**Kick-off: cordless tracked robotic pool cleaner**

Owners of private pools want the floor, walls and waterline cleaned without a hose, a trailing cable or a service visit. We will make a battery-powered tracked robot with a sweeping brush and its own filter, 30,000 a year. It sells in the middle of the market, so cost counts in every piece, but a leak costs us the whole machine.

Targets:

- It runs 2.5 hours on a charge and covers 200 m² of pool surface in that time.
- It works at 3 m depth, sealed to IP68, in chlorinated water, and stands in the sun between uses.
- It sinks by itself when put in, and climbs a vertical wall.
- It fits within 420 x 420 x 250 mm and weighs no more than 8.5 kg dry.
- One person hauls it out by hand while it is still full of water: allow 200 N.
- It holds 3.5 litres of leaves and sand, and stops grit down to 200 microns. The debris must stay in when the machine is lifted out. Full, what the owner carries to the bin weighs up to 35 N. Emptying takes no tools.
- A 5.6 mm child's finger probe must not reach moving blades through the water outlet.
- It senses what lies ahead, shows its state to the owner, and stops its drives when it leaves the water.
- Parts that wear can be changed with a screwdriver.

We are an appliance maker with our own assembly hall and test tanks. Our regular suppliers cover machining, sheet metal, castings, plastics, rubber, springs, fasteners, foam and textile cutting, electronics, motors and battery packs.

# The design

**Sinking, but only just**

The hardest demand is the wall. To climb, the tracks must pull more than the robot weighs in water, so wet weight governs the layout before anything else.

A fully sealed hull is the obvious start. But 0.29 x 0.36 x 0.15 m displaces about 15.7 litres, so it needs nearly 16 kg to sink, against a limit of 8.5. I let the hull flood and keep only motors, battery and main board dry, in a box of 198 x 108 mm with its rim 112.5 mm above its foot. Four foam floats then trim the machine to about 3.5 N heavy, an estimate until I can weigh mouldings.

Something must also press it on the wall. A propeller under the top grille draws water in through the floor and throws it out of the top. I estimate 4.3 litres a second. Through a 64 mm duct that is 1.34 m/s, so the jet presses with 4.3 x 1.34 = 5.8 N. Suction under the floor should add about 5 N. At a grip of 0.5 the tracks can pull about 5.4 N against 3.5 N. That works only if the whole press reaches driven tread, so each track runs round both wheels of its side, and the rear wheel idles.

**Where the drive motors go**

A motor on each front axle would be simplest. But the brush needs a tunnel of 42 mm radius, centred only 50 mm from that axle, and a 37 mm motor there would cut 10 mm into it. I move the motors back by 56 mm and drive a 60-tooth ring on the front wheel with a 15-tooth pinion, module 1.5. The box stays compact, and the shaft seal sits away from the wheel.

Each gearmotor gives 1.2 N m at 90 rpm on 24 V. Times 4, less a tenth for losses, that is 4.3 N m at the wheel. The brush takes an estimated 0.3 N m at four times wheel speed, or 1.2 N m at the wheel, and climbing adds about 0.2 a side. So there is ample torque. At the 6 N m peak the tooth force is 6 / 0.045 = 133 N, and over 10 mm of face the root sees 133 / (10 x 1.5 x 0.33) = 27 MPa. A jammed brush puts that force on 7 mm of face, which makes 38. Acetal yields at about 65, and steady running stays under 8, well below its fatigue strength. The pinion has its own journal in an HDPE bush, so the tooth load does not bend the motor shaft over its seal. The bush's nose also lines the box up with the chassis.

A third motor for the brush would mean another seal. Instead an idler on each wheel ring turns that side's half of the brush. The halves meet at a support in the middle. The idler runs on a stainless sleeve, since sand would wear a plastic post.

One wheel turn moves the track 473 mm. At the pack's 22.2 V the wheel turns at about 20.8 rpm, so the speed is 0.16 m/s. With 210 mm of brush that sweeps 0.16 x 0.21 x 9,000 = 302 m² in 2.5 hours, half as much again as asked, which leaves room for overlap and turns.

**Keeping 3 m of water out of the box**

Three metres is 0.3 bar, so the cover carries 0.03 x 191 x 101 = 579 N over the box's mouth. It gets 3.5 mm of PC-ABS, deep ribs and 14 screws. A 3 mm silicone cord in a 2.3 mm groove is squeezed by 23 %. Three shafts leave the box, each through the same 8 x 19 x 7 twin-lip seal. A moulded bore has draft, so the seal seats are bored after moulding. Panel and sonar cables plug in through sealed M12 sockets, and a valve relieves the box at 0.5 bar.

The pump motor loses about 9 W. A 2 mm aluminium plate in thermal paste spreads that over the cover and into the water; at 0.45 W/K it runs 20 K above the pool.

The pack is twelve 18650 cells of 3.5 Ah, 22.2 V and 7 Ah together, so 22.2 x 7 = 155 Wh. That is 62 W for 2.5 hours.

**Emptying it, and lifting it out**

Dirt goes from brush to a 150 x 25 mm slot in the floor, past a silicone flap, and into a basket under the lid. The basket has 180 micron mesh on all four sides and stands on a foam seal, so dirt does not slip out under it. The flap falls shut when the pump stops. Loading from below would save the lid, but the owner would turn a wet machine over; from above the basket lifts straight out. The lid swings 112 degrees on two gooseneck arms, and one finger under the latch both frees and lifts it.

The handle is the shell's front edge. Its 200 N acts 51 mm ahead of the front pair of shell screws, which are 112 mm from the rear pair. The front screws therefore take 200 x 163 / 112 = 291 N, or 146 N each. Over about 10 mm of 3.5 mm thread that shears the ASA at 146 / (3.14 x 3.5 x 10) = 1.3 MPa, a light load against some 20.

Under the outlet's five slats stand eleven vanes at 5.5 mm pitch, with gaps of 4.4 mm at most. Nine at 6.5 mm would leave 5.5 mm, and vanes that bend by 0.1 mm would let the probe through. The propeller is 62 mm across, about 1.2 mm clear of the duct all round.

**Making 30,000**

At this volume nearly every rigid plastic piece is injection moulded. That asks for walls near 2.5 mm, draft of about 0.6 to 1 degree, and openings that tool halves or slides can form. The chassis needs a slide on each side for its gear well. Shell, body and wheel discs are ASA for sun, lid and panel PC, the shaded chassis ABS, gears and wheels acetal, basket PP. Tracks and brush sleeves are pressed EPDM. Axles are headed 316, and the two plates are stamped. Motors, pack, seals, bearing, transducers and sockets are bought.

**Wiring and assembly**

No cable crosses a moving joint. Leads inside the box lie in loops, so its cover can lie beside it while they are plugged in. Two cables run from the top to the M12 sockets, with slack so that they can be plugged in before the top goes on.

Box and cover are closed and air-tested first. The box then drops into the chassis, the pinion bushes line it up, and only then is it screwed down. Basket, top, brush, gears and wheels follow, then tracks, side plates, discs and caps. To change a track, one prises off the caps, takes out three screws per disc, and pulls the side plate. The brush comes out from below, once the front wheels, idlers and brush gears are off.

**Check against the brief**

- Size: met, about 376 x 380 x 227 mm with the tracks stretched on.
- Mass: met at the 7.5 kg I allow; I estimate the pieces at nearer 6.7 kg.
- Running time: to be tested. The propeller takes 0.095 x 314 = 30 W and its motor loses 9. Cells of 2.6 Ah would give 115 Wh, or 46 W for 2.5 hours. That leaves 7 W, and the brush may need 5 of those before losses. The 3.5 Ah cells are the same size, at a higher price, and leave 62 - 39 = 23 W. Brush and climbing need about 6 W, so the drives can lose twice as much again, 12 W, and 5 W remain for the boards. The pump motor's rated 0.1 N m is also tight: it leaves 0.005 for the shaft seal, which usually drags more and eats into the 5 W too. That drag has to be measured, and a stronger motor or a finer propeller chosen to suit.
- 200 m²: to be tested; it depends on the route.
- 3 m and IP68: to be tested, box by box with air and then in the tank.
- Chlorine and sun: to be tested, above all on the acetal and the PC lid.
- Sinking: to be tested. Up to 0.28 litres of trapped air lifts with 2.7 N, which leaves about 0.8 N.
- Climbing: to be tested. Each 100 g that brings no volume with it costs 1 N, and I have a little under 2 N. At the full 7.5 kg, with the 6.3 litres I estimate it displaces, it would be 12 N heavy and could not climb. The foam must be set from weighed parts. Dirt counts too: sand weighs about 6 N a kilo under water, so 0.3 kg uses up the margin. The pump's press or the treads' grip must grow to carry a full basket; by how much has to be worked out.
- Waterline: not shown. The brush touches the wall 53 mm behind the tracks' front, so that much must rise out of the water, and 1.9 N bears only 0.19 litres of it. What emerges, and the press it needs, have to be worked out.
- Hauling out at 200 N: to be tested, with the handle and the screws from body to chassis.
- Debris: missed, 3.1 litres against 3.5. The cover's two finger hollows and the inlet throat take room, and I keep the hollows because they give a wet hand a firm hold on 35 N. Basket, lid and latch hook must grow by 20 mm, the lid only behind its seam with the shell. That adds 230 x 107 x 20 mm = 0.49 litres and keeps the machine within 247 mm. How the lid steps up behind that seam, swings clear of the shell and still latches has to be worked out.
- 200 microns: missed in part. The mesh stops 180 microns, and patches of it are welded under the two 3 mm drains in the basket's cover, which would let dirt past if they were bare. The 3 mm vent still does let a little past. It needs a floating ball that shuts it once the air is out, because wet mesh there would hold air in and could keep the machine afloat. The ball's weight and seat have to be worked out, and tested on the wall too.
- Debris staying in: to be tested with the flap.
- Emptying without tools: met; the straps' hold at 35 N is to be tested.
- Finger probe: met by size, 4.4 mm against 5.6; with force on the probe, to be tested. The close vanes cost some flow, so climbing and the pump motor's torque are to be tested with them.
- Sensing: two sonar transducers look ahead, and two electrodes tell water from air; to be tested. State: met, with three lamps.
- Wear parts by screwdriver: met for tracks and brush, missed for the shaft seals and bushes, which are pressed in, and the idler sleeves, which are bonded. Bushes and sleeves must become a keyed sliding fit, held in by their neighbours. How much play that fit may have has to be worked out, since the gears have only 0.2 mm of backlash and the pinion bushes also line up the box. A question for the buyer: may a workshop change the seals and the screwed-in battery pack, since the box then needs a new air test?
- Cost: not costed; suppliers' prices are needed before release.

Two more compromises. Under the water's weight on the lid the latch base gives by about 1.5 mm, so I leave that gap under the paddle, and about 3 % of the pump's flow comes in there. Nothing is left over: with any more give the lid's sill starts to open the latch, so the base must be made stiffer. And the stretched track lifts the chassis by 1 mm, so on new tracks the brush tips end 0.3 mm short of a flat floor, and the brush misses it. The fins must grow by 2 mm to press 1.7 mm into it. How they bend, and how much of the machine's small wet weight they then lift off the tracks, has to be worked out. The tank will show what torque that takes and how much grip it leaves the tracks.

The model that follows still lacks the longer fins, the taller basket and lid, the vent's ball, the stiffer latch base, a pump motor or propeller that suits the seal's drag, the press or grip for a full basket, and the sliding bushes and sleeves, and must not be released without them.

design.py (build123d, millimetres) builds the pieces and their assembly, and ends with product, the parts list, where each made piece names the folder of its shop programs. Its other words: bodies: what moves as one, the first standing still; joins: how the copies of a body hold; joints: a tree, each at 0 in the pose drawn; after: joints that move first; holds_by: the pair that keeps a setting, or hand, or load; stops: copies that meet at the end of a range; couples: gears, screws, belts and cables; rolls: how it runs on the floor; springs: their two ends; cables: drawn only; order: each copy with the way it comes from, and how far; show: about six seconds of the product at work; comes_out: pulls right out; along: threaded on before the wire is fixed; limbs: a latch, tab or flap that bends as part of its piece; carries: the load of its use; yearly: how many are made in a year; spec: the ratings, loads, sizes and flows of such a product; drives: what moves each axis. Part 1 of 4:

FILE: design.py
"""Cordless tracked pool cleaner. x runs across, the brush leads toward -y, and the robot's left is +x."""

import math
from functools import cache

from build123d import *


WALL = 2.5
FOOT_THICK = 2.9
COVE = 1.2  # rounds the inside corners between loaded walls
DRAFT = 1
LEAST_DRAFT = 0.6
SHUT_OFF = 4
SEAM_GAP = 0.3
GATE_POCKET = 0.5  # takes what a trimmed gate leaves
LAP_GAP = 0.1  # the pump draws on the whole hull, so its seams either land or keep this gap
SIDES = (1, -1)

# Thread-forming screws: pilot, boss and clearance
PILOT, BOSS, CLEAR = 2.8, 7.4, 4  # for ST3.5
SMALL_PILOT, SMALL_BOSS, SMALL_CLEAR = 2.3, 6, 3.3  # for ST2.9

# Tracks and wheels
AXLE_Y, AXLE_Z = 107, 80
TRACK_IN, TRACK_WIDTH = 150.5, 33
TRACK_R, TREAD_WIDTH, TREADS = 77, 3.4, 48
BAND_THICK, LUG_HEIGHT, WHEEL_TEETH, LUGS_A_RUN = 5.5, 3, 42, 19
LOOP_R, BAND_R, LUG_R = TRACK_R - BAND_THICK, TRACK_R - BAND_THICK / 2, TRACK_R - BAND_THICK - LUG_HEIGHT
LOOP_Y = LUGS_A_RUN * math.pi * BAND_R / WHEEL_TEETH  # the loop as moulded, with one pitch all round
RIM_R = BAND_R * AXLE_Y / LOOP_Y - BAND_THICK / 2  # the wheels stretch it evenly by 1.4 %, to about 13 N
WHEEL_X, DISC_X, PLATE_X = 148.3, 184, 186
DISC_R, CAP_R, DISC_DOME = 75.3, 26, 5.6
DISC_FLOOR, DISC_SCREW_R, CAP_HOOK_WIDTH, CAP_HOOK_ANGLE = -3, 18.5, 9, 30
AXLE_D, COLLAR_X, AXLE_TAIL, COLLAR_D, COLLAR_LENGTH, AXLE_LENGTH = 10, 144.5, 20, 14, 2, 33.2
BUSH_D, BUSH_LENGTH, HUB_LENGTH = 14, 10, 27.5
WHEEL_VENTS, WHEEL_VENT_R, WHEEL_VENT_D = 12, 60.5, 8  # close under the rim, two between each pair of ribs
PLATE_PEG_PITCH, PLATE_PEG_D, PLATE_PEG_LENGTH, PLATE_SEAT_X = 60, 10, 15, 156

# Gears: a 15-tooth pinion turns the wheel's 60-tooth ring, which turns the brush through an idler
MODULE, RING_TEETH, PINION_TEETH, SHIFT, BACKLASH = 1.5, 60, 15, 0.3, 0.2
RING_MESH = MODULE * (RING_TEETH + PINION_TEETH) / 2 + 0.2
IDLER_MESH = MODULE * (PINION_TEETH + 2 * SHIFT)
RING_X, BRUSH_GEAR_X, BRUSH_GEAR_WIDTH = 137, 127.5, 7
PINION_RISE = 8
PINION_Y = -AXLE_Y + RING_MESH * math.cos(math.radians(PINION_RISE))
PINION_Z = AXLE_Z + RING_MESH * math.sin(math.radians(PINION_RISE))
PINION_X, PINION_FACE_X, PINION_JOURNAL, PINION_BUSH_D, PINION_BOSS_X = 107, RING_X - 0.5, 13.8, 19.2, 135
IDLER_SLEEVE, IDLER_BORE, GEAR_END_X = (10, 12, 19), 12.2, WHEEL_X - 1.2

# Brush
BRUSH_Y, BRUSH_Z, BRUSH_R = -135, 38, 38.7
BRUSH_GAP, BRUSH_LENGTH, SLEEVE_R, FINS, FLAPS, SLIT_R, SLIT_WIDTH = 5, 105, 21, 16, 5, 25, 1.2
CORE_X, CORE_END, CORE_R, CORE_TIP_R = 4, 108.5, 18.5, 17.4
BRUSH_JOURNAL, BRUSH_BUSH_D, BRUSH_HEX, BRUSH_HEX_LENGTH = 16, 20, 12, 8
BRUSH_REACH = math.hypot(BRUSH_Y + AXLE_Y, BRUSH_Z - AXLE_Z)
IDLER_BEARING = math.atan2(BRUSH_Z - AXLE_Z, BRUSH_Y + AXLE_Y) + math.acos((BRUSH_REACH**2 + RING_MESH**2 - IDLER_MESH**2) / (2 * BRUSH_REACH * RING_MESH))
IDLER_Y, IDLER_Z = -AXLE_Y + RING_MESH * math.cos(IDLER_BEARING), AXLE_Z + RING_MESH * math.sin(IDLER_BEARING)

# Chassis
FLOOR_Z, SEAM_Z, TUB_R, TUB_BOW = 12, 115, 70.5, 4
TUB_IN, TUB_OUT, SKIRT_R, SKIRT_X, GUIDE_HALF = 121.7, 125, 73, 147, 75
TUNNEL_HALF, TUNNEL_R = 110, 42
INLET_Y, INLET_SIZE, SPIGOT_TOP, SPIGOT_CORNER, INLET_SEAL = 74, (150, 25), 27, 7, (167, 42, 6, 3.5)
DRAIN_Y, DRAIN_X, DRAIN_PITCH, DRAIN_TAIL_Y, DRAIN_TAIL_PITCH = 112, 55, 22, 98, 30
TOWER_X, TOWER_Y, TOWER_Z = 60, -109, 143
TOWER_SPOTS = [(side * TOWER_X, TOWER_Y) for side in SIDES]  # a driver reaches them between the brush's flaps
# Four floats leave the flooded robot 3.5 N heavy, light at the nose, and with its lift above its weight. The pump's jet presses it on,
# so that the tracks pull it up a wall
FLOAT_SIZE, FLOAT_Z, SHELL_FLOAT_SIZE, SHELL_FLOAT_Z = (50, 32), 88, (134, 41), 162.5
SKIRT_SPOTS = [(side * 130.5, y) for side in SIDES for y in (-22, 80)]
SUPPORT_Y, SUPPORT_FOOT, SUPPORT_BLADE, SUPPORT_TOP = -84, (24, 16), 3.4, 23
SUPPORT_SPOTS = [(side * 7, SUPPORT_Y) for side in SIDES]

# Skin: the shell's and the lid's heights over these x, at each y
HOOD_X = (0, 60, 100, 118, 130, 141.5, 146.5)
HOOD_ROWS = {-200: (221.5, 219.8, 214.5, 205.5, 189, 160, 146), -90: (221.5, 219.5, 213, 204, 189, 160, 146), 50: (216, 213.2, 205, 196.5, 187, 160, 146)}
CROWN_X = (0, 60, 100, 118, 130, 142, 152)
CROWN_ROWS = {0: (219.2, 216.6, 208.8, 200.2, 190.5, 179, 167), 60: (213.5, 211, 203.5, 196, 188.5, 180, 171), 120: (201, 198.8, 193, 188.5, 184, 178, 172),
        190: (174, 172.5, 169, 166, 163, 160, 157)}
# Plans of the body and the lid: z, half width, nose, its bow and corner, tail, its bow and corner
BODY_ROWS = ((108, 145, -182, 5.5, 4, 182.5, 5.5, 24), (126, 144.6, -178.5, 7, 4, 182, 7, 32), (140, 144.1, -169, 7, 4, 181.5, 10, 43),
        (151, 143.2, -159, 5.5, 4, 181, 12.5, 51), (167, 140.5, -143.5, 2, 4, 178, 14, 56))
LID_ROWS = ((150, 144.5, -20, 1, 4, 182, 13, 54), (225, 116.5, -20, 1, 4, 148, 11, 40))
BROW = ((-182.3, 226), (-176.5, 203), (-168, 190), (-156, 175), (-139, 155))
CREASE = Plane((0, 0, 159), x_dir=(1, 0, 0), z_dir=(0, 0.025, 1))
SHELL_GATE = (137, 24.7)  # under the end of the top shell's rim
LID_SEAM_Y, LID_GAP, LEDGE_GAP, LEDGE_WIDTH, DECK_LIP = 12, 1, 0.2, 8, 2.5
RECESS_Y, RECESS_ROOF = -136, 197.3
WINDOW_Z, WINDOW_SIZE, SONAR_X, SONAR_D = 178, (78, 26), 20, 16
SHELL_X, SHELL_YS, SHELL_BOSS_Z = 112, (-117, -5), 186
SHELL_SPOTS = [(side * SHELL_X, y) for side in SIDES for y in SHELL_YS]

# Outlet and pump
PUMP_Y, DUCT_D, DUCT_TOP, DUCT_MOUTH = -9, 64, 191.5, 157
GRILLE_R, GRILLE_SCREW_X, GRILLE_SEAT, SLATS, SLAT_PITCH, SLAT_FOOT = 34, 40, 212, 5, 11.5, 201
VANES, VANE_PITCH, GUARD_HUB = 11, 5.5, 2.8  # a guard under the slats, which no finger of 5.6 passes
PROPELLER_Z, PROPELLER_D, PROPELLER_PITCH, BLADES, BLADE_SPAN = 167, 62, 45, 3, 80
GUIDE_SPOTS = [(45 * math.cos(math.radians(a)), PUMP_Y + 45 * math.sin(math.radians(a))) for a in (30, 150, 270)]

# Panel
PANEL_Y, PANEL_SIZE, PANEL_RIM, PANEL_EAR_X = -73, (114, 52), 197, 63
BUTTON_SPOT, BUTTON_D, BUTTON_SEAT = (29, -73.5), 27, 215.5
LAMP_X, LAMP_PITCH, LAMP_SIZE, LAMP_SEAT = -35, 11.3, (9.5, 3.6), 216.5
LAMP_SPOTS = [(LAMP_X, PANEL_Y + k * LAMP_PITCH) for k in (-1, 0, 1)]
ELECTRODE_SPOTS, ELECTRODE_Z, ELECTRODE_D, ELECTRODE_LENGTH, ELECTRODE_HEAD = ((47, -87.5), (-47, -87.5)), 221.5, 3, 16, (5.5, 1.5)
PORT_Y, PORT_SEAT, PORT_D = -63, 214, 11.5
CAP_TAILS, CAP_TAIL_SEAT, CAP_HINGE_Y, CAP_TOP, CAP_WEB = ((10, -52.8), (-10, -52.8)), 217.6, -55.5, 224.6, 0.8
PANEL_BOARD_Z, PANEL_BOARD_SIZE, BOARD_THICK = 207, (106, 43), 1.6
PANEL_BOARD_SPOTS = ((47.5, -58), (-47.5, -58), (6, -89))
PANEL_LEAD, PORT_LEAD_X, LAMP_RESISTOR_X, WATER_RESISTOR = (-12, -83), 12.5, -29, (-28, -89)

# Lid, hinges and latch
HINGE_X, HINGE_Y, HINGE_Z, LID_OPEN = 89, -30, 201, 112  # 16 degrees past its balance
ARM_R, ARM_WIDTH, ARM_THICK, ARM_SWEEP, ARM_HUB = 60, 12, 4, LID_OPEN + 7, 9
LID_BOSS_Y, LID_BOSS_PITCH, LID_BOSS_Z, LID_RING, ARM_PAD = 30, 24, 196, (39, 14), (23, 39)
BRACKET_Y, BRACKET_PITCH, BRACKET_Z = -47, 12, 198.5
LATCH_Y, LATCH_Z, LATCH_TRAVEL, LATCH_WIDTH, HOOK_WIDTH, LATCH_PIN = 160.5, 179, 8, 58, 43, (3, 65)
POST_X, POST_Y, POST_D, POST_FOOT, POST_TOP = 25, 143, 12, 171, 180.5
BRIDGE_WIDTH, BRIDGE_LENGTH, BRIDGE_TOP, PADDLE_Y = 40, 7.4, 184, 180
LATCH_SPOTS = [(side * POST_X, POST_Y) for side in SIDES]
CATCH_Y, SCOOP_Y, SCOOP_TOP = 163, 174, 167  # the deck's catch, and the finger's room under the paddle
CATCH_RIB, CATCH_RIB_FOOT = ((24, 158), (45, 165), (TUB_OUT - 1, 165)), 130  # its corners on one side; it clears the hook and the basket's straps
PADDLE_GAP = 1.5  # the paddle stays off the lid's sill when the latch's base gives under load
HOOK_LEAN = 7  # the barb's face lies nearly square to its line from the pivot
SPRING_Y, SPRING_FOOT, SPRING_LENGTH, SPRING_FREE = 151, 175, 9, 12.2  # 9 N, which is 5 N at the paddle
SPRING_D, SPRING_WIRE, SPRING_COILS = 6, 0.7, 5
LID_GATE = (34, 179.5, 2.4)  # x, y and height of a flat beside the scoop, where the gate is trimmed off

# Basket, 3.1 litres
BASKET_Y, BASKET_SIZE, BASKET_TOP, BASKET_FOOT, BASKET_WALL, BASKET_DRAFT = 98.5, (234, 111), 163, 17, 2, 0.75
THROAT_TOP, FLAP_TAIL_Y, FLAP_TAIL_PITCH, FLAP_THICK, TAIL_HOLE = 62, 62, 60, 1.5, 2.5
PANE_Z, PANE_HEIGHT, MESH_THICK, COVER_MESH_D = 96, 108, 0.5, 12
KNUCKLE_X, KNUCKLE_Y, KNUCKLE_R, KNUCKLE_WIDTH, COVER_OPEN = 60, 38.5, 4, 4, 225.2
STRAP_WIDTH, STRAP_THICK, BARB_Z, BARB_WIDTH, BARB, STRAP_BEND, BASKET_LIFT = 24, 1.4, 145.5, 12, 2.3, 6.5, 330

# The basket's cover and grip, from the middle of the basket's rim; crowns are given by their heights over three y
MOUND_SIZE, MOUND_CORNER, MOUND_EDGE, MOUND_CROWN = (210, 101), 16, 7, ((-55, 16), (0, 13), (55, 2.5))
HOLLOW_X, HOLLOW_Y, HOLLOW_SIZE, HOLLOW_CORNER, HOLLOW_FLOOR, HOLLOW_EDGE = 46, 2, (64, 76), 14, -20, 8
GRIP_Y, GRIP_SIZE, GRIP_CORNER, GRIP_EDGE, GRIP_CROWN, GRIP_BOW = -3.5, (76, 81), 16, 6, ((-50, 26.5), (-5, 23.5), (42, 10.5)), 3
GRIP_SEATS = ((-20, 10), (14, 6.5))  # y and z of its two bosses' feet
VENT_D, VENT_Y = 3, -36  # lets the air out from under both crowns

# Dry box
BOX_Y, BOX_SIZE, BOX_FOOT, BOX_RIM, BOX_WALL, BOX_CORNER = -25, (198, 108), 17.5, 130, 3.5, 12
FLANGE_SIZE, COVER_THICK, CORD_D, GROOVE_DEPTH = (221, 131), 3.5, 3, 2.3
COVER_SPOTS = [(x, BOX_Y + side * 61) for x in (-75, -25, 25, 75) for side in SIDES] + [(side * 106, BOX_Y + y) for y in (-49, 0, 49) for side in SIDES]
BOX_SPOTS = [(side * 70, BOX_Y + k * 38) for side in SIDES for k in SIDES]
MOTOR_X, MOTOR_PAD_X, MOTOR_SCREW_R, MOTOR_PILOT_D = 94.3, 99.3, 15.5, 12
MOTOR_SPOTS = [(MOTOR_SCREW_R * math.cos(math.radians(a)), MOTOR_SCREW_R * math.sin(math.radians(a))) for a in (60, 120, 240, 300)]
SHAFT_D, SHAFT_FLATS, SHAFT_TAP, SHAFT_END = 8, 6, 9, 121
SEAL_D, SEAL_X, SEAL_MOUTH_X, LEAD_IN = 19, 98.5, 112, (0.5, 0.9)  # shaft seal 8 x 19 x 7
BEARING_D, BEARING_WIDTH = 22, 7  # ball bearing 608
PACK_SIZE, PAD_SIZE, PACK_PLATE_Z, PACK_PLATE_SIZE, PACK_NOTCH = (115, 70, 42), (100, 60, 3), 65, (154, 90, 1.5), (24, 9)
PLATE_THICK, PUMP_PLATE_SIZE, PUMP_PLATE_Y = 2, (176, 54), -6
PUMP_FACE, PUMP_SCREW_R, PUMP_EAR_X, PUMP_SHAFT_TOP = BOX_RIM - PLATE_THICK, 18, 31, 177
PUMP_PILOT_D, PUMP_SEAL_Z = 16, 138.5
MAIN_BOARD_Y, MAIN_BOARD_Z, MAIN_BOARD_SIZE = -53.5, 122, (172, 41)
MAIN_BOARD_SPOTS = [(side * 81, MAIN_BOARD_Y + y) for side in SIDES for y in (-15.5, 15.5)] + [(0, MAIN_BOARD_Y + 15.5)]
BULKHEAD_SPOTS, VALVE_SPOT = ((62, 10), (-62, 10)), (-62, -24)
PLUG_X = {"left motor": 69, "panel": 49, "battery": 30, "pump": -30, "sonar": -49, "right motor": -69}


# ---------------------------------------------------------------- planes, sketches and common features


def level(z):
    return Plane.XY.offset(z)


def across(x):
    """The plane at x, with y and z as its coordinates."""
    return Plane.YZ.offset(x)


def facing(y):
    """The plane at y, with x and z as its coordinates."""
    return Plane.XZ.offset(-y)


def slope(height, angle=DRAFT):
    return abs(height) * math.tan(math.radians(angle))


def polar(r, angle):
    return r * math.cos(math.radians(angle)), r * math.sin(math.radians(angle))


def rounded(plane, width, length, r, at=(0, 0)):
    with BuildSketch(plane) as sketch:
        with Locations(at):
            RectangleRounded(width, length, r) if r else Rectangle(width, length)
    return sketch.sketch


def stadium(plane, width, length, at=(0, 0)):
    with BuildSketch(plane) as sketch:
        with Locations(at):
            SlotOverall(width, length)
    return sketch.sketch


def figure(plane, *corners):
    """A polygon; a third number rounds that corner."""
    with BuildSketch(plane) as sketch:
        Polygon(*[c[:2] for c in corners], align=None)
        for u, v, r in (c for c in corners if len(c) == 3):
            fillet(sketch.vertices().sort_by_distance((u, v, 0))[0], r)
    return sketch.sketch


def section(*corners):
    """Half a section through the z axis, as (radius, z) corners."""
    return figure(Plane.XZ, *corners)


def block(root, tip, width, length, r=0, at=(0, 0), draft=DRAFT, plane=Plane.XY, mode=Mode.ADD):
    """A rounded block of this size at its root, drafted toward its tip."""
    lean = slope(tip - root, draft)
    loft([rounded(plane.offset(root), width, length, r, at), rounded(plane.offset(tip), width - 2 * lean, length - 2 * lean, r and r - lean, at)], mode=mode)


def posts(spots, root, tip, d, draft=DRAFT, plane=Plane.XY, mode=Mode.ADD):
    """Round bosses, d across at the tip and drafted toward the root."""
    radii = (d / 2 + slope(tip - root, draft), d / 2)
    with Locations(*[plane.location * Pos(u, v, (root + tip) / 2) for u, v in spots]):
        if draft:
            Cone(*(radii if tip > root else radii[::-1]), abs(tip - root), mode=mode)
        else:
            Cylinder(d / 2, abs(tip - root), mode=mode)


def holes(spots, start, end, d, draft=0, plane=Plane.XY):
    """Cored holes, d across at the end."""
    posts(spots, start, end, d, draft, plane, Mode.SUBTRACT)


def pilots(spots, mouth, floor, d=PILOT, plane=Plane.XY):
    """Cored holes, d across at the mouth."""
    holes(spots, mouth, floor, d - 2 * slope(floor - mouth, LEAST_DRAFT), LEAST_DRAFT, plane)


def pilots_under(skin, spots, mouth, d=PILOT):
    """Pilots that are cored up to the skin's inner face."""
    for x, y in spots:
        roof = max(point.Z for point, _ in skin.find_intersection_points(Axis((x, y, 0), (0, 0, 1))))
        pilots([(x, y)], mouth, round(roof + 0.2, 1), d)


def seat(spots, mouth, floor, d, plane=Plane.XY):
    """A bored seat with a lead-in."""
    width, depth = LEAD_IN
    holes(spots, mouth, floor, d, plane=plane)
    holes(spots, mouth, mouth + math.copysign(depth, floor - mouth), d, math.degrees(math.atan2(width, depth)), plane)


def tails(spots, face, grip, way):
    """Barbed tails on a silicone piece, pulled through holes in a wall that is grip thick."""
    neck, barb = TAIL_HOLE / 2 + 0.1, TAIL_HOLE / 2 + 0.75
    for x, y in spots:
        plane = Plane((x, y, face), x_dir=(1, 0, 0), z_dir=(0, -way, 0))
        revolve(figure(plane, (0, -1), (neck, -1), (neck, grip), (barb, grip), (barb, grip + 0.5), (neck - 0.4, grip + 2.1), (0, grip + 2.1)), Axis((x, y, face), (0, 0, 1)))


def foot_plate(y, z, width, length):
    """A plate under z; its underside has the draft for a pull along x."""
    edge = z - FOOT_THICK + slope(width / 2, LEAST_DRAFT)
    extrude(figure(facing(y), (-width / 2, z), (-width / 2, edge), (0, z - FOOT_THICK), (width / 2, edge), (width / 2, z)), amount=length / 2, both=True)


def ribs(lines, root, tip, thick, draft=LEAST_DRAFT, plane=Plane.XY):
    """Drafted ribs between pairs of points, so thick at the tip."""
    lean = 2 * slope(tip - root, draft)
    for (u0, v0), (u1, v1) in lines:
        at = plane * Pos((u0 + u1) / 2, (v0 + v1) / 2) * Rot(Z=math.degrees(math.atan2(v1 - v0, u1 - u0)))
        length = math.hypot(u1 - u0, v1 - v0)
        loft([rounded(Plane(at).offset(root), length + lean, thick + lean, 0), rounded(Plane(at).offset(tip), length, thick, 0)])


def band(z, corners, thick):
    """A strip across the middle, through these corners and their mirror images."""
    run = [(-x, y) for x, y in corners[::-1]] + list(corners)
    return figure(level(z), *[(x, y - thick / 2) for x, y in run], *[(x, y + thick / 2) for x, y in run[::-1]])


def gear(z, teeth, shift, thinned=0.0):
    """An involute spur gear's outline at 20 degrees, with a tooth on +x."""
    pitch, pressure = MODULE * teeth / 2, math.radians(20)
    base, tip, root = pitch * math.cos(pressure), pitch + MODULE * (1 + shift) - thinned, pitch - MODULE * (1.25 - shift) - thinned
    width = MODULE * (math.pi / 2 + 2 * shift * math.tan(pressure)) - BACKLASH / 2 - 2 * thinned

    def half(r):
        roll = math.acos(min(base / r, 1))
        return math.degrees(width / (2 * pitch) + math.tan(pressure) - pressure - math.tan(roll) + roll)

    radii = (root, (max(root, base) + tip) / 2, tip)
    with BuildSketch(level(z)) as sketch:
        with BuildLine():
            for k in range(teeth):
                up, down = ([polar(r, 360 * k / teeth + way * half(r)) for r in radii] for way in (-1, 1))
                ThreePointArc(*up)
                Line(up[2], down[2])
                ThreePointArc(*down[::-1])
                Line(down[0], polar(root, 360 * (k + 1) / teeth - half(root)))
        make_face()
    return sketch.sketch


def double_d(z, d, flats):
    with BuildSketch(level(z)) as sketch:
        Circle(d / 2)
        Rectangle(flats, d + 1, mode=Mode.INTERSECT)
    return sketch.sketch


def shaft_socket(depth):
    """The seat for an 8 mm shaft with two flats, open toward -z."""
    loft([double_d(z, SHAFT_D + play, SHAFT_FLATS + play) for z, play in ((0, 0.04 + 2 * slope(depth, LEAST_DRAFT)), (depth, 0.04))], mode=Mode.SUBTRACT)


def hexagon(z, flats):
    with BuildSketch(level(z)) as sketch:
        RegularPolygon(flats / 2, 6, major_radius=False)
    return sketch.sketch


# ---------------------------------------------------------------- the skin, from which shell, lid and body are cut


def arch(y, xs, zs, inset):
    """A section across the top, moved inward by inset."""
    half = list(zip(xs, zs))
    curve = Edge.make_spline([Vector(-x, z) for x, z in half[:0:-1]] + [Vector(x, z) for x, z in half])
    spots = [curve.position_at(k / 20) + curve.tangent_at(k / 20).cross(Vector(0, 0, 1)) * inset for k in range(21)]
    with BuildSketch(facing(y)) as sketch:
        with BuildLine():
            Spline(*spots, tangents=[curve.tangent_at(0), curve.tangent_at(1)])
            Polyline(spots[-1], (spots[-1].X, SEAM_Z), (spots[0].X, SEAM_Z), spots[0])
        make_face()
    return sketch.sketch


@cache
def hood(inset):
    with BuildPart() as solid:
        loft([arch(y, HOOD_X, zs, inset) for y, zs in HOOD_ROWS.items()])
    return solid.part


def plan(row, inset):
    z, half, nose, nose_bow, nose_r, tail, tail_bow, tail_r = row
    half, nose, tail = half - inset[0], nose + inset[1], tail - inset[2]
    with BuildSketch(level(z)) as sketch:
        with BuildLine():
            ThreePointArc((-half, nose + nose_bow), (0, nose), (half, nose + nose_bow))
            Line((half, nose + nose_bow), (half, tail - tail_bow))
            ThreePointArc((half, tail - tail_bow), (0, tail), (-half, tail - tail_bow))
            Line((-half, tail - tail_bow), (-half, nose + nose_bow))
        make_face()
        fillet(sketch.vertices().sort_by(Axis.Y)[:2], nose_r - inset[0])
        fillet(sketch.vertices().sort_by(Axis.Y)[-2:], tail_r - inset[0])
    return sketch.sketch


@cache
def dome(inset):
    """The lid's skin: a crown on leaning walls."""
    with BuildPart() as solid:
        loft([plan(row, [1.08 * inset] * 3) for row in LID_ROWS])
        loft([arch(y, CROWN_X, zs, inset) for y, zs in CROWN_ROWS.items()], mode=Mode.INTERSECT)
    return solid.part


@cache
def waist(inset):
    """The body's skin below the crease."""
    lean = (1, 1.15, 1.4, 1.4, 1.4)  # the apron lies back, so its wall is longer when measured level
    with BuildPart() as solid:
        loft([plan(row, (inset, inset * k, inset)) for row, k in zip(BODY_ROWS, lean)])
        split(bisect_by=CREASE.offset(-inset), keep=Keep.BOTTOM)
    return solid.part


@cache
def behind_brow(inset, end=60):
    """What lies behind the overhanging front face."""
    curve = Edge.make_spline([Vector(p) for p in BROW])
    spots = [curve.position_at(k / 6) - curve.tangent_at(k / 6).cross(Vector(0, 0, 1)) * inset for k in range(7)]
    with BuildPart() as solid:
        with BuildSketch(Plane.YZ):
            with BuildLine():
                Spline(*spots)
                Polyline(spots[-1], (end, spots[-1].Y), (end, spots[0].Y), spots[0])
            make_face()
        extrude(amount=160, both=True)
    return solid.part


@cache
def before_seam(gap):
    """What lies ahead of the lid's front edge, which rakes back on the flanks and bows round the outlet."""
    y = LID_SEAM_Y + gap
    with BuildPart() as solid:
        extrude(figure(Plane.YZ, (-210, 145), (y + 9, 145), (y + 1.4, 188), (y - 1.1, 235), (-210, 235)), amount=170, both=True)
        posts([(0, PUMP_Y)], 195, 234, 2 * (GRILLE_R + 6.2 + gap), 3)
    return solid.part


@cache
def recess(grown, corner=8):
    """The hand's room under the handle."""

    def mouth(y, low, high, floor, roof, r):
        low, high, floor, roof = low + grown, high + grown, floor - grown, roof + grown
        return figure(facing(y), (-low, floor, r + grown), (low, floor, r + grown), (high, roof, 9 + grown), (-high, roof, 9 + grown))

    with BuildPart() as solid:
        loft([mouth(-192, 116, 112, 139, RECESS_ROOF + 1, 2 * corner), mouth(RECESS_Y + 6, 90, 87, 161, RECESS_ROOF, corner)])
        split(bisect_by=Plane((0, RECESS_Y + 1.3 * grown, WINDOW_Z), z_dir=(0, -1, -slope(grown / WALL))))
    return solid.part


@cache
def finger_well(grown):
    """The funnel behind the handle."""
    with BuildPart() as solid:
        loft([stadium(level(224), 173 + 2.4 * grown, 52 + 2.3 * grown, (0, -134.5 + 0.15 * grown)), stadium(level(196), 138 + 2.4 * grown, 19 + 2.3 * grown, (0, -148 + 0.15 * grown))])
    return solid.part


def grille_outline(z, grown):
    """A ring with two ears, and two keys that let it in one way only."""
    ear, root, tip = GRILLE_SCREW_X + 7, 12, 7.5
    with BuildSketch(level(z)) as sketch:
        with Locations((0, PUMP_Y)):
            Circle(GRILLE_R + grown)
            add(figure(Plane.XY, *[(x * (ear + grown), y * (tip + grown), 4 + grown) for x, y in ((1, -1), (1, 1))], (GRILLE_R - 5, root + grown), (5 - GRILLE_R, root + grown),
                       *[(x * (ear + grown), y * (tip + grown), 4 + grown) for x, y in ((-1, 1), (-1, -1))], (5 - GRILLE_R, -root - grown), (GRILLE_R - 5, -root - grown)))
            with PolarLocations(GRILLE_R + 0.3, 2, 45, 180):
                Circle(2.5 + grown)
    return sketch.sketch


def panel_outline(z, grown):
    with BuildSketch(level(z)) as sketch:
        with Locations((0, PANEL_Y)):
            RectangleRounded(PANEL_SIZE[0] + 2 * grown, PANEL_SIZE[1] + 2 * grown, 10 + grown)
        with Locations((0, PUMP_Y)):
            Circle(GRILLE_R + 6.5 - grown, mode=Mode.SUBTRACT)
    return sketch.sketch


def crease_z(y):
    return CREASE.origin.Z - y * CREASE.z_dir.Y / CREASE.z_dir.Z


# ---------------------------------------------------------------- shell, body, lid and chassis

LEDGE_IN, LEDGE_LIFT = 6.9, 1.2
FUNNEL_FOOT = Plane((0, RECESS_Y + 6, RECESS_ROOF + WALL + LAP_GAP), x_dir=(1, 0, 0), z_dir=(0, 1, 62))  # it follows the recess's roof
PANEL_EARS = [(side * PANEL_EAR_X, PANEL_Y) for side in SIDES]
GRILLE_SPOTS = [(side * GRILLE_SCREW_X, PUMP_Y) for side in SIDES]
BRACKET_SPOTS = [(side * HINGE_X + k * BRACKET_PITCH / 2, BRACKET_Y) for side in SIDES for k in SIDES]
LID_SPOTS = [(side * HINGE_X + k * LID_BOSS_PITCH / 2, LID_BOSS_Y) for side in SIDES for k in SIDES]
STOP_Y = 6
STOP_Z = HINGE_Z + (STOP_Y - HINGE_Y) * math.tan(math.radians(LID_OPEN - ARM_SWEEP)) + ARM_WIDTH / 2 / math.cos(math.radians(LID_OPEN - ARM_SWEEP))


@cache
def make_top_shell():
    top = 225
    with BuildPart() as shell:
        add(hood(0))
        add(before_seam(LEDGE_WIDTH), mode=Mode.INTERSECT)
        with BuildPart(mode=Mode.SUBTRACT):  # the ledge that the lid lies over
            with Locations((0, 25, 185)):
                Box(320, 40, 90)
            add(before_seam(0), mode=Mode.SUBTRACT)
            add(dome(WALL + LEDGE_GAP), mode=Mode.SUBTRACT)
        with BuildPart(mode=Mode.SUBTRACT):
            add(hood(WALL))
            add(before_seam(-WALL), mode=Mode.INTERSECT)
        add(Pos(0, 0, LEDGE_LIFT) * hood(LEDGE_IN), mode=Mode.SUBTRACT)
        add(behind_brow(0), mode=Mode.INTERSECT)
        split(bisect_by=CREASE)
        fillet(shell.edges().filter_by(lambda edge: edge.center().Y < -135).sort_by(SortBy.LENGTH)[-2:], 1)
        with BuildPart():  # what hangs under the skin
            add(finger_well(WALL))
            split(bisect_by=FUNNEL_FOOT)
            loft([grille_outline(GRILLE_SEAT - 2, 2), grille_outline(top, 2.3)])
            posts(GRILLE_SPOTS, GRILLE_SEAT - 1, GRILLE_SEAT - 13, BOSS)
            posts(SHELL_SPOTS, top, SHELL_BOSS_Z, BOSS)
            posts(PANEL_EARS, top, PANEL_RIM + WALL, BOSS)
            posts(BRACKET_SPOTS, top, BRACKET_Z, BOSS)
            ribs([((side * HINGE_X - 5, STOP_Y + 0.9), (side * HINGE_X + 5, STOP_Y + 0.9)) for side in SIDES], top, STOP_Z, 1.8)
            ribs([((x, -172), (x, -161.5)) for x in (-50, 0, 50)], top, FUNNEL_FOOT.origin.Z + 4, 1.2)
            add(hood(WALL / 2), mode=Mode.INTERSECT)
        add(finger_well(0), mode=Mode.SUBTRACT)
        fillet(shell.edges(Select.LAST).filter_by(lambda edge: edge.bounding_box().min.Z > 215), 2)
        loft([grille_outline(GRILLE_SEAT, 0.2), grille_outline(top, 0.4)], mode=Mode.SUBTRACT)
        holes([(0, PUMP_Y)], GRILLE_SEAT + 1, GRILLE_SEAT - 3, 2 * GRILLE_R)
        extrude(panel_outline(214, 0.15), amount=top - 214, mode=Mode.SUBTRACT)
        pilots(GRILLE_SPOTS, GRILLE_SEAT, GRILLE_SEAT - 13)
        for spots, mouth in ((SHELL_SPOTS, SHELL_BOSS_Z), (PANEL_EARS, PANEL_RIM + WALL), (BRACKET_SPOTS, BRACKET_Z)):
            pilots_under(hood(WALL), spots, mouth)
    return shell.part


@cache
def make_body():
    fender_r, fender_x = SKIRT_R + SEAM_GAP + 2.2, SKIRT_X - 0.2  # the fenders lie between the chassis's track guides
    skirt_top, deck = AXLE_Z + SKIRT_R, crease_z(TOWER_Y) - WALL
    window = facing(RECESS_Y)
    with BuildPart() as body:
        add(waist(0))
        extrude(stadium(Plane.YZ, 2 * (AXLE_Y + fender_r), 2 * fender_r, (0, AXLE_Z)), amount=fender_x, both=True)
        add(waist(WALL), mode=Mode.SUBTRACT)
        extrude(stadium(Plane.YZ, 2 * (AXLE_Y + SKIRT_R + SEAM_GAP), 2 * (SKIRT_R + SEAM_GAP), (0, AXLE_Z)), amount=fender_x + 1, both=True, mode=Mode.SUBTRACT)
        split(bisect_by=level(SEAM_Z))
        with BuildPart():  # the brow, which carries the handle
            add(behind_brow(0))
            add(behind_brow(WALL, 70), mode=Mode.SUBTRACT)
            split(bisect_by=CREASE.offset(-1))
            split(bisect_by=facing(-120))
            add(hood(WALL + LAP_GAP), mode=Mode.INTERSECT)
        with BuildPart():  # a lip on the deck locates the rims of shell and lid
            add(hood(WALL + SEAM_GAP))
            split(bisect_by=facing(LID_SEAM_Y - 4))
            split(bisect_by=facing(-134), keep=Keep.BOTTOM)
            block(170, 150, 2 * 135.2, 400, mode=Mode.SUBTRACT)
            with BuildPart():
                add(dome(WALL + SEAM_GAP))
                split(bisect_by=facing(LID_SEAM_Y + 18), keep=Keep.BOTTOM)
                loft([plan((z, 136, -20, 1, 4, 174, 12.6, 46), [slope(165 - z)] * 3) for z in (150, 165)], mode=Mode.SUBTRACT)
                block(170, 150, LATCH_WIDTH + 8, 60, at=(0, SCOOP_Y), mode=Mode.SUBTRACT)
            split(bisect_by=CREASE.offset(DECK_LIP), keep=Keep.BOTTOM)
            split(bisect_by=CREASE.offset(-1))
        with BuildPart():  # these webs carry the chassis's side walls up to the deck, and shut the hull
            ribs([((side * (TUB_OUT - 1.1), -190), (side * (TUB_OUT - 1.1), 190)) for side in SIDES], 166, SEAM_Z, 1)
            add(waist(WALL / 2), mode=Mode.INTERSECT)
            extrude(skirt(0, SKIRT_R + LAP_GAP), amount=fender_x, both=True, mode=Mode.SUBTRACT)
        with BuildPart():
            add(waist(WALL / 2))
            add(behind_brow(WALL / 2))
            add(recess(WALL), mode=Mode.INTERSECT)
        with BuildPart():  # its corners stand on the deck
            add(recess(WALL - 0.1, 0.5))
            add(behind_brow(WALL / 2), mode=Mode.INTERSECT)
            split(bisect_by=CREASE.offset(-1))
            split(bisect_by=level(WINDOW_Z - 7), keep=Keep.BOTTOM)
        add(recess(0), mode=Mode.SUBTRACT)
        extrude(stadium(level(RECESS_ROOF - 1), 142, 22, (0, -147.3)), amount=6, mode=Mode.SUBTRACT)
        for grown, depth in ((6, 0.5), (0.15, 2), (-2.5, 6)):  # the sonar window's frame, rebate and opening
            extrude(stadium(window, WINDOW_SIZE[0] + 2 * grown, WINDOW_SIZE[1] + 2 * min(grown, 3), (0, WINDOW_Z)), amount=-depth, mode=Mode.SUBTRACT)
        # The deck's openings for pump bay, basket and latch
        block(170, 150, 202, 129, 12, (0, -37.5), mode=Mode.SUBTRACT)
        holes([(0, PUMP_Y)], 170, 150, DUCT_D + 19, DRAFT)
        block(170, 150, BASKET_SIZE[0] + 6, BASKET_SIZE[1] + 5, 17, (0, BASKET_Y + 0.5), mode=Mode.SUBTRACT)
        for side in SIDES:
            extrude(rounded(level(150), STRAP_WIDTH + 4, 16, 2, (side * KNUCKLE_X, BASKET_Y + BASKET_SIZE[1] / 2)), amount=8, mode=Mode.SUBTRACT)
            extrude(rounded(level(150), 15, 12, 2, (side * KNUCKLE_X, KNUCKLE_Y + 0.5)), amount=10, mode=Mode.SUBTRACT)
        extrude(rounded(level(150), HOOK_WIDTH + 4, 8.5, 1, (0, CATCH_Y + 4.25)), amount=8, mode=Mode.SUBTRACT)
        with BuildPart():  # a rib under the deck carries the latch's pull to the webs
            loft([band(z, CATCH_RIB, 1.1 + 2 * slope(z - CATCH_RIB_FOOT, LEAST_DRAFT)) for z in (CATCH_RIB_FOOT, crease_z(CATCH_Y) - 1)])
            add(waist(WALL / 2), mode=Mode.INTERSECT)
        block(0, -GATE_POCKET, 6, 5, 1, SHELL_GATE, 10, CREASE, Mode.SUBTRACT)
        # Towers for the shell's screws and bosses for the chassis's
        for x, y in SHELL_SPOTS:
            posts([(x, y)], crease_z(y) - 1, SHELL_BOSS_Z, 12.5)
        holes(SHELL_SPOTS, 154, SHELL_BOSS_Z - WALL, 8.5, DRAFT)
        holes(SHELL_SPOTS, SHELL_BOSS_Z - 4, SHELL_BOSS_Z, CLEAR)
        posts(TOWER_SPOTS, deck + 1, TOWER_Z, BOSS)
        ribs([((x - 16, y), (x + 16, y)) for x, y in TOWER_SPOTS], deck + 1, TOWER_Z + SEAM_GAP, 1.3)
        pilots(TOWER_SPOTS, TOWER_Z, deck)
        for x, y in SKIRT_SPOTS:
            posts([(x, y)], crease_z(y) - 1, skirt_top, BOSS)
            posts([(x, y)], crease_z(y) - 2, skirt_top + 13.5, BOSS - 0.3)
        pilots(SKIRT_SPOTS, skirt_top, skirt_top + 11.5)
    return body.part


def scoop(grown):
    """The finger's room in the lid's rear wall."""
    with BuildPart() as solid:
        block(200, 150, LATCH_WIDTH + 2.2 + 2 * grown, 40, 0, (0, SCOOP_Y - slope(50, LEAST_DRAFT) + 20 - grown), LEAST_DRAFT)
    return solid.part


def paddle_window():
    """Its sides lean, so that the mould's halves shut on each other at an angle."""
    with BuildPart() as solid:
        block(SCOOP_TOP, 200, LATCH_WIDTH + 0.6, 20, 0, (0, CATCH_Y + 10), -SHUT_OFF)
    return solid.part


@cache
def make_lid():
    top, keeper_ys, (gate_x, gate_y, gate_height) = 225, (65, 90, 115), LID_GATE
    housing = [((x, POST_Y), (x, SCOOP_Y + 1)) for x in (side * (LATCH_WIDTH / 2 + 5.5) for side in SIDES)]
    with BuildPart() as lid:
        add(dome(0))
        add(scoop(0), mode=Mode.SUBTRACT)
        with BuildPart(mode=Mode.SUBTRACT):
            add(dome(WALL))
            add(scoop(2.2), mode=Mode.SUBTRACT)
        split(bisect_by=CREASE)
        add(before_seam(LID_GAP), mode=Mode.SUBTRACT)
        with BuildPart():
            for x in (HINGE_X, -HINGE_X):  # a hinge arm's pad bears on each ring
                for wall, way, mode in ((0, 1, Mode.ADD), (1.2, -1, Mode.SUBTRACT)):
                    loft([stadium(level(z), *[size - 2 * wall + 2 * way * slope(z - LID_BOSS_Z, LEAST_DRAFT) for size in LID_RING], (x, LID_BOSS_Y)) for z in (LID_BOSS_Z, top)], mode=mode)
            posts(LID_SPOTS, top, LID_BOSS_Z, SMALL_BOSS)
            ribs([((x, y - LID_RING[1] / 2 + 0.8), (x, y + LID_RING[1] / 2 - 0.8)) for x, y in LID_SPOTS], top, LID_BOSS_Z + 1, 1.1)
            posts(LATCH_SPOTS, top, POST_TOP, SMALL_BOSS)
            ribs(housing, top, POST_FOOT + 1.5, 1.2)
            for x in (HINGE_X, -HINGE_X):  # these ribs keep the basket down on its seal
                ribs([((x, keeper_ys[0] - 5), (x, keeper_ys[-1] + 4))], top, BASKET_TOP + 5, 1.1)
                ribs([((x - 8.5, y), (x + 8.5, y)) for y in keeper_ys], top, BASKET_TOP + 5, 1.1)
            add(Pos(0, BASKET_Y, BASKET_TOP) * under_crown(-LAP_GAP), mode=Mode.SUBTRACT)
            add(dome(WALL / 2), mode=Mode.INTERSECT)
        with BuildPart():  # the gate's flat
            block(crease_z(gate_y) - 1, crease_z(gate_y) + gate_height, 5, 2, 0, (gate_x, gate_y - 1))
            split(bisect_by=CREASE)
        for spots, mouth in ((LID_SPOTS, LID_BOSS_Z), (LATCH_SPOTS, POST_TOP)):
            pilots_under(dome(WALL), spots, mouth, SMALL_PILOT)
        holes([(0, 44)], 205, top, 3)  # lets the air out
        add(paddle_window(), mode=Mode.SUBTRACT)
    return lid.part


def tub_profile(x, bow, inset, top):
    r, floor, y = TUB_R - inset, FLOOR_Z + inset, AXLE_Y + bow
    foot, flare = math.sqrt(r**2 - (AXLE_Z - floor) ** 2), slope(top - AXLE_Z, LEAST_DRAFT + 0.1) * (2 * inset / WALL - 1)
    with BuildSketch(across(x)) as sketch:
        with BuildLine():
            Polyline((-y - r, AXLE_Z), (-y - r - flare, top), (y + r + flare, top), (y + r, AXLE_Z))
            RadiusArc((y + r, AXLE_Z), (y + foot, floor), r)
            Line((y + foot, floor), (-y - foot, floor))
            RadiusArc((-y - foot, floor), (-y - r, AXLE_Z), r)
        make_face()
    return sketch.sketch


@cache
def tub(inset, top):
    with BuildPart() as solid:
        loft([tub_profile(x, bow, inset, top) for x, bow in ((0.2 - TUB_OUT, 0), (0, TUB_BOW), (TUB_OUT - 0.2, 0))])
        for side in SIDES:
            split(bisect_by=Plane((side * (TUB_OUT - 0.1), 0, AXLE_Z), z_dir=(-side, 0, -slope(1, LEAST_DRAFT))))
    return solid.part


@cache
def tunnel(grown):
    """The arch over the brush, with its flared mouth."""
    r, half, throat_y, throat_z = TUNNEL_R + grown, TUNNEL_HALF + grown, -158, 86 + grown

    def mouth(y, half, roof, corner, draft=DRAFT):
        return figure(facing(y), (-half - slope(roof, draft), 0), (half + slope(roof, draft), 0), (half, roof, corner), (-half, roof, corner))

    with BuildPart() as solid:
        extrude(figure(Plane.YZ, (throat_y - 1, 0), (BRUSH_Y + r + 1.5, 0), (BRUSH_Y + r, BRUSH_Z + r, r - 1), (throat_y - 1, throat_z - 1)), amount=half + 5, both=True)
        block(-1, 90, 2 * (half + slope(88)) - 1, 200, at=(0, BRUSH_Y), mode=Mode.INTERSECT)
        loft([mouth(-192, half + 9.5, throat_z + 25, 15 + grown, SHUT_OFF), mouth(throat_y, half, throat_z, 3 + grown)])
    return solid.part


def tub_wall(z):
    """x of the side wall's drafted inner face."""
    return TUB_IN + slope(z - FLOOR_Z, LEAST_DRAFT)


def skirt(x, r):
    return stadium(across(x), 2 * (AXLE_Y + r), 2 * r, (0, AXLE_Z))


SKIRT_IN, SLEEVE_X = SKIRT_R - 2.6, BRUSH_GEAR_X - 0.3
AXLE_SPOTS = [(side * AXLE_Y, AXLE_Z) for side in SIDES]
PLATE_SPOTS = [(0, AXLE_Z + side * PLATE_PEG_PITCH / 2) for side in SIDES]
DRAIN_TAILS = [(side * DRAIN_X + k * DRAIN_TAIL_PITCH, DRAIN_TAIL_Y) for side in SIDES for k in (-1, 0, 1)]


@cache
def side_frame():
    """The left wall of the chassis, with the gear well, axle bosses and track guide."""
    wall, top, root = Plane.YZ, AXLE_Z + SKIRT_R, TUB_OUT - 1
    with BuildPart() as frame:
        lean = TUB_IN - 1.2 + slope(SKIRT_R + 1, LEAST_DRAFT)
        extrude(skirt(TUB_IN - 2, SKIRT_R), amount=SKIRT_X - TUB_IN + 2)
        extrude(figure(Plane.XZ, (0, top + 1), (lean, top + 1), (TUB_IN - 1.2, AXLE_Z), (lean, AXLE_Z - SKIRT_R - 1), (0, AXLE_Z - SKIRT_R - 1)), amount=200, both=True, mode=Mode.SUBTRACT)
        with BuildPart(mode=Mode.SUBTRACT) as well:
            loft([skirt(TUB_OUT, SKIRT_IN), skirt(SKIRT_X, SKIRT_IN + slope(SKIRT_X - TUB_OUT, LEAST_DRAFT))])
            fillet(well.edges().group_by(Axis.X)[0], COVE)
        extrude(figure(Plane.XZ, (SKIRT_X - 2, top - 2), (TRACK_IN - 0.7, top - 1.9), (TRACK_IN - 0.8, top + 4.5), (SKIRT_X + 0.1, top + 4.5), (SKIRT_X - 0.1, top - 0.5),
                (SKIRT_X - 2, top - 0.5)), amount=GUIDE_HALF, both=True)
        posts(AXLE_SPOTS, root, COLLAR_X, AXLE_D + 6, LEAST_DRAFT, wall)
        ribs([((y - u, z - v), (y + u, z + v)) for y, z in AXLE_SPOTS for u, v in (polar(22, 60), polar(22, 120), polar(17, 0))], root, COLLAR_X - 5, 1.5, plane=wall)
        posts(PLATE_SPOTS, root, PLATE_SEAT_X, PLATE_PEG_D + 3.6, LEAST_DRAFT, wall)
        pilots(PLATE_SPOTS, PLATE_SEAT_X, TUB_OUT, PLATE_PEG_D, wall)
        posts([(PINION_Y, PINION_Z)], root, PINION_BOSS_X, PINION_BUSH_D + 4.6, plane=wall)
        posts([(IDLER_Y, IDLER_Z)], root, SLEEVE_X, IDLER_SLEEVE[1] + 3.5, plane=wall)
        posts([(IDLER_Y, IDLER_Z)], root, SLEEVE_X + IDLER_SLEEVE[2], IDLER_SLEEVE[0] - 0.4, 0.5, wall)
        holes([(IDLER_Y, IDLER_Z)], WHEEL_X, TUB_OUT, IDLER_SLEEVE[0] - 5, LEAST_DRAFT, wall)
    return frame.part

@cache
def make_chassis():
    top, floor = AXLE_Z + SKIRT_R, FLOOR_Z + WALL
    with BuildPart() as chassis:
        add(tub(0, SEAM_Z))
        add(side_frame())
        add(mirror(side_frame(), Plane.YZ, mode=Mode.PRIVATE))
        with BuildPart(mode=Mode.SUBTRACT) as room:
            add(tub(WALL, top + 10))
            block(top + 12, FLOOR_Z, 2 * tub_wall(top + 12), 400, draft=LEAST_DRAFT, mode=Mode.INTERSECT)
            fillet(room.edges().filter_by(lambda edge: abs(edge.center().X) > TUB_IN - 1 and edge.center().Z < top), COVE)
            add(tunnel(WALL), mode=Mode.SUBTRACT)
            fillet(room.edges(Select.LAST).filter_by(lambda edge: edge.center().Y < -170 and edge.length > 5), COVE)
        posts(TOWER_SPOTS, 61, TOWER_Z, 13, LEAST_DRAFT)
        ribs([((x - 24, y), (x + 24, y)) for x, y in TOWER_SPOTS], 66, FLOAT_Z, 1.5)  # the floats stand on these
        add(tunnel(0), mode=Mode.SUBTRACT)
        # Seats for the axles and for the bushes of pinions and brush
        for side in SIDES:
            holes(AXLE_SPOTS, side * (COLLAR_X + 1), side * (TUB_IN - 1), AXLE_D - 0.1, plane=Plane.YZ)
            pilots([(PINION_Y, PINION_Z)], side * PINION_BOSS_X, side * (TUB_IN - 1), PINION_BUSH_D - 0.09, Plane.YZ)
            pilots([(BRUSH_Y, BRUSH_Z)], side * TUB_OUT, side * (TUNNEL_HALF - 1), BRUSH_BUSH_D, Plane.YZ)
        # Screws for the body, and the driver's way to them
        holes(TOWER_SPOTS, 55, TOWER_Z - WALL, 8.6, LEAST_DRAFT)
        holes(TOWER_SPOTS, TOWER_Z - 4, TOWER_Z, CLEAR)
        holes(SKIRT_SPOTS, top - 4, top, CLEAR)
        holes(SKIRT_SPOTS, 0, FLOOR_Z, 9)
        # Feet for the dry box, and bosses and a pocket for the brush support
        posts(BOX_SPOTS, FLOOR_Z + 1, BOX_FOOT, 13.5, 5)
        holes(BOX_SPOTS, FLOOR_Z, BOX_FOOT - WALL, 8.5, 5)
        holes(BOX_SPOTS, FLOOR_Z, BOX_FOOT, CLEAR)
        posts(SUPPORT_SPOTS, FLOOR_Z + 1, FLOOR_Z + 12, BOSS)
        block(FLOOR_Z + 1, SUPPORT_TOP + 2.7, SUPPORT_BLADE + 5, 11.5, at=(0, SUPPORT_Y - 1))
        block(FLOOR_Z - 1, SUPPORT_TOP + 0.4, SUPPORT_BLADE + 0.5, 16, at=(0, SUPPORT_Y - 5.5), mode=Mode.SUBTRACT)
        pilots(SUPPORT_SPOTS, FLOOR_Z, FLOOR_Z + 12)
        # Inlet, the basket's rails and the drains
        block(FLOOR_Z + 1, floor + 9, INLET_SIZE[0] + 4.4, INLET_SIZE[1] + 4.4, SPIGOT_CORNER, (0, INLET_Y))
        block(floor + 9, SPIGOT_TOP, INLET_SIZE[0] + 4, INLET_SIZE[1] + 4, SPIGOT_CORNER - 0.2, (0, INLET_Y), 18)
        block(FLOOR_Z - 1, SPIGOT_TOP + 1, INLET_SIZE[0] + 0.4, INLET_SIZE[1] + 0.4, 5, (0, INLET_Y), mode=Mode.SUBTRACT)
        ribs([((x, 46), (x, 126)) for x in (-104, 104)] + [((-104, 52), (104, 52))], FLOOR_Z + 1, BASKET_FOOT, 1.5)
        holes([(side * DRAIN_X + k * DRAIN_PITCH, DRAIN_Y) for side in SIDES for k in (-1.5, -0.5, 0.5, 1.5)], FLOOR_Z, floor + 1, 13)
        holes(DRAIN_TAILS, FLOOR_Z, floor + 1, TAIL_HOLE)
    return chassis.part


@cache
def make_inlet_seal():
    """The basket stands on it, so that no dirt goes round the mesh."""
    width, length, band, thick = INLET_SEAL
    with BuildPart() as seal:
        extrude(rounded(Plane.XY, width, length, SPIGOT_CORNER + band), amount=thick)
        extrude(rounded(Plane.XY, width - 2 * band, length - 2 * band, SPIGOT_CORNER), amount=thick, mode=Mode.SUBTRACT)
    return seal.part


@cache
def make_sonar_window():
    """Its face is at z = 0, and the transducers' sockets point to -z."""
    sockets = [(side * SONAR_X, 0) for side in SIDES]
    with BuildPart() as window:
        extrude(stadium(Plane.XY, *WINDOW_SIZE), amount=-2)
        posts(sockets, -1, -8, SONAR_D + 2.8)
        holes(sockets, -8, -2, SONAR_D + 0.05, LEAST_DRAFT + 0.1)
    return window.part


@cache
def make_float():
    height = TOWER_Z - FLOAT_Z
    with BuildPart() as foam:
        block(0, height, *FLOAT_SIZE, 8, draft=1.5)
        holes([(0, 0)], 0, height, 12.6, LEAST_DRAFT)
    return foam.part


@cache
def make_shell_float():
    """It fills the shell's flank, on the two towers; +x points outward."""
    (length, height), half_pitch = SHELL_FLOAT_SIZE, (SHELL_YS[1] - SHELL_YS[0]) / 2
    with BuildPart() as foam:
        extrude(figure(Plane.XZ, (-19, 0), (22, 0), (15, 21.5), (4, 35), (-10, height), (-11.3, 28), (-18.3, 28)), amount=length / 2, both=True)
        block(0, height, 60, length, draft=1.5, mode=Mode.INTERSECT)
        holes([(0, side * half_pitch) for side in SIDES], 0, height, 12, LEAST_DRAFT)
        for side in SIDES:  # room for a boss on the deck
            block(0, 4.5, 16, 9, 2, (22, side * (SKIRT_SPOTS[0][1] - sum(SHELL_YS) / 2)), 3, mode=Mode.SUBTRACT)
    return foam.part


# ---------------------------------------------------------------- hinges and latch


@cache
def make_hinge_arm():
    """A gooseneck about its pivot, so that the lid swings clear of the shell."""
    pad, half, (toe, heel) = LID_BOSS_Z - HINGE_Z, ARM_WIDTH / 2, (y - HINGE_Y for y in ARM_PAD)
    with BuildPart() as arm:
        with BuildSketch(Plane.YZ):
            Circle(ARM_R + half)
            Circle(ARM_R - half, mode=Mode.SUBTRACT)
            Polygon((0, pad), polar(2 * ARM_R, -ARM_SWEEP), (2 * ARM_R, -2 * ARM_R), (2 * ARM_R, pad), align=None, mode=Mode.INTERSECT)
            with Locations(Rot(Z=-ARM_SWEEP)):
                Polygon((0, -ARM_HUB / 2), (24, -half), (ARM_R, -half), (ARM_R, half), (24, half), (0, ARM_HUB / 2), align=None)
            with Locations(polar(ARM_R, -ARM_SWEEP)):
                Circle(half - 0.01)
            Polygon((ARM_R, pad), (ARM_R, pad - 16), (heel, pad - 2), (heel, pad), align=None)
            Circle(ARM_HUB / 2 + 0.2)
            Circle(2.15, mode=Mode.SUBTRACT)
        extrude(amount=ARM_THICK / 2, both=True)
        foot_plate((toe + heel) / 2, pad, LID_BOSS_PITCH + 8, heel - toe)
        holes([(side * LID_BOSS_PITCH / 2, LID_BOSS_Y - HINGE_Y) for side in SIDES], pad, pad - 3, SMALL_CLEAR)
    return arm.part


@cache
def make_hinge_bracket():
    seat, reach, cheek = BRACKET_Z - HINGE_Z, BRACKET_Y - HINGE_Y, 3.6
    with BuildPart() as bracket:
        extrude(rounded(level(seat), BRACKET_PITCH + 9, 11.5, 2, (0, reach + 1)), amount=-3)
        for side in SIDES:
            block(seat - 3, 4.5, cheek, 17.4, 0.8, (side * (ARM_THICK / 2 + 0.35 + cheek / 2), -4.1))
        holes([(side * BRACKET_PITCH / 2, reach) for side in SIDES], seat, seat - 3, CLEAR)
        holes([(0, 0)], -8, 8, 3.9, plane=Plane.YZ)
    return bracket.part


SPRING_SEAT, BRIDGE_Z, TRAY_Z, TRAY_WALL = SPRING_FOOT + SPRING_LENGTH, POST_TOP - WALL, 172.4, 2.2
TRAY_LINE = ((POST_Y + BRIDGE_LENGTH / 2 + 0.2, SPRING_FOOT), (SPRING_Y + 3.6, SPRING_FOOT), (LATCH_Y - 3, TRAY_Z), (CATCH_Y + SEAM_GAP, TRAY_Z))  # the tray's floor
CHEEK_HEEL = (LATCH_Y + 4.2, BRIDGE_Z)
PEG_D, LATCH_PEG, LATCH_HUB, ARM_SPAN = 4, 4, 9.4, 26
PEG_CORNER = (SPRING_Y - PEG_D / 2 - LATCH_Y, SPRING_SEAT - LATCH_PEG - LATCH_Z)
BASE_PEG_Z = LATCH_Z + PEG_CORNER[0] * math.sin(math.radians(LATCH_TRAVEL)) + PEG_CORNER[1] * math.cos(math.radians(LATCH_TRAVEL))


def paddle_section(inset):
    """A quarter round on a flat sole, which stands in the lid's window."""
    front, sole = CATCH_Y + SEAM_GAP, SCOOP_TOP + PADDLE_GAP
    with BuildSketch(Plane.YZ) as sketch:
        with BuildLine():
            Polyline((PADDLE_Y, sole + 2), (PADDLE_Y, sole), (front, sole), (front, LATCH_Z + 2))
            RadiusArc((front, LATCH_Z + 2), (PADDLE_Y, sole + 2), 24)
        make_face()
        if inset:
            offset(amount=-inset)
            with Locations((LATCH_Y, LATCH_Z)):
                Circle(LATCH_HUB / 2 + 0.6, mode=Mode.SUBTRACT)
        fillet(sketch.vertices().sort_by(Axis.X)[-1 if inset else -2 :], 0.8)
    return sketch.sketch


@cache
def make_latch():
    """A finger under the paddle swings the hook back from under the deck, and then lifts the lid by it."""
    front, back, catch, sole = CATCH_Y + SEAM_GAP, CATCH_Y + SEAM_GAP + 3, crease_z(CATCH_Y) - WALL - SEAM_GAP, SCOOP_TOP + PADDLE_GAP
    barb = ((front - 2.3, catch - slope(2.3, HOOK_LEAN)), (front, catch))  # the lid's pull neither locks it nor levers it open
    hook = ((front, sole + 1), (back, sole + 1), (back, catch), (front + 1.7, catch - 5.5), (front + 0.5, catch - 5.5), (front - 2.3, catch - 1.4), *barb)
    arm = ((SPRING_Y - 3, SPRING_SEAT + 0.2), (SPRING_Y - 3, SPRING_SEAT + 2.5), (SPRING_Y + 3.6, SPRING_SEAT + 2.5), (LATCH_Y - 1, LATCH_Z + 4.3), (LATCH_Y - 3.5, LATCH_Z + 2),
           (SPRING_Y + 3.2, SPRING_SEAT + 0.2))
    with BuildPart() as latch:
        for side in SIDES:
            for outline, width in ((paddle_section(0), LATCH_WIDTH - 0.2), (figure(Plane.YZ, *hook), HOOK_WIDTH), (figure(Plane.YZ, *arm), ARM_SPAN)):
                extrude(outline, amount=width / 2, dir=(side, 0, 0), taper=0.55)
            posts([(LATCH_Y, LATCH_Z)], 0, side * LATCH_WIDTH / 2, LATCH_HUB, LEAST_DRAFT, Plane.YZ)
        posts([(0, SPRING_Y)], SPRING_SEAT + 1.5, SPRING_SEAT, SPRING_D - 0.2, 0)
        posts([(0, SPRING_Y)], SPRING_SEAT, SPRING_SEAT - LATCH_PEG, PEG_D, 0)
        for side in SIDES:
            holes([(LATCH_Y, LATCH_Z)], side * LATCH_WIDTH / 2, 0, LATCH_PIN[0] + 0.15, LEAST_DRAFT, Plane.YZ)
            extrude(Pos(side * LATCH_WIDTH / 2) * paddle_section(2.2), amount=LATCH_WIDTH / 2 - 1, dir=(-side, 0, 0), taper=0.55, mode=Mode.SUBTRACT)
    return latch.part
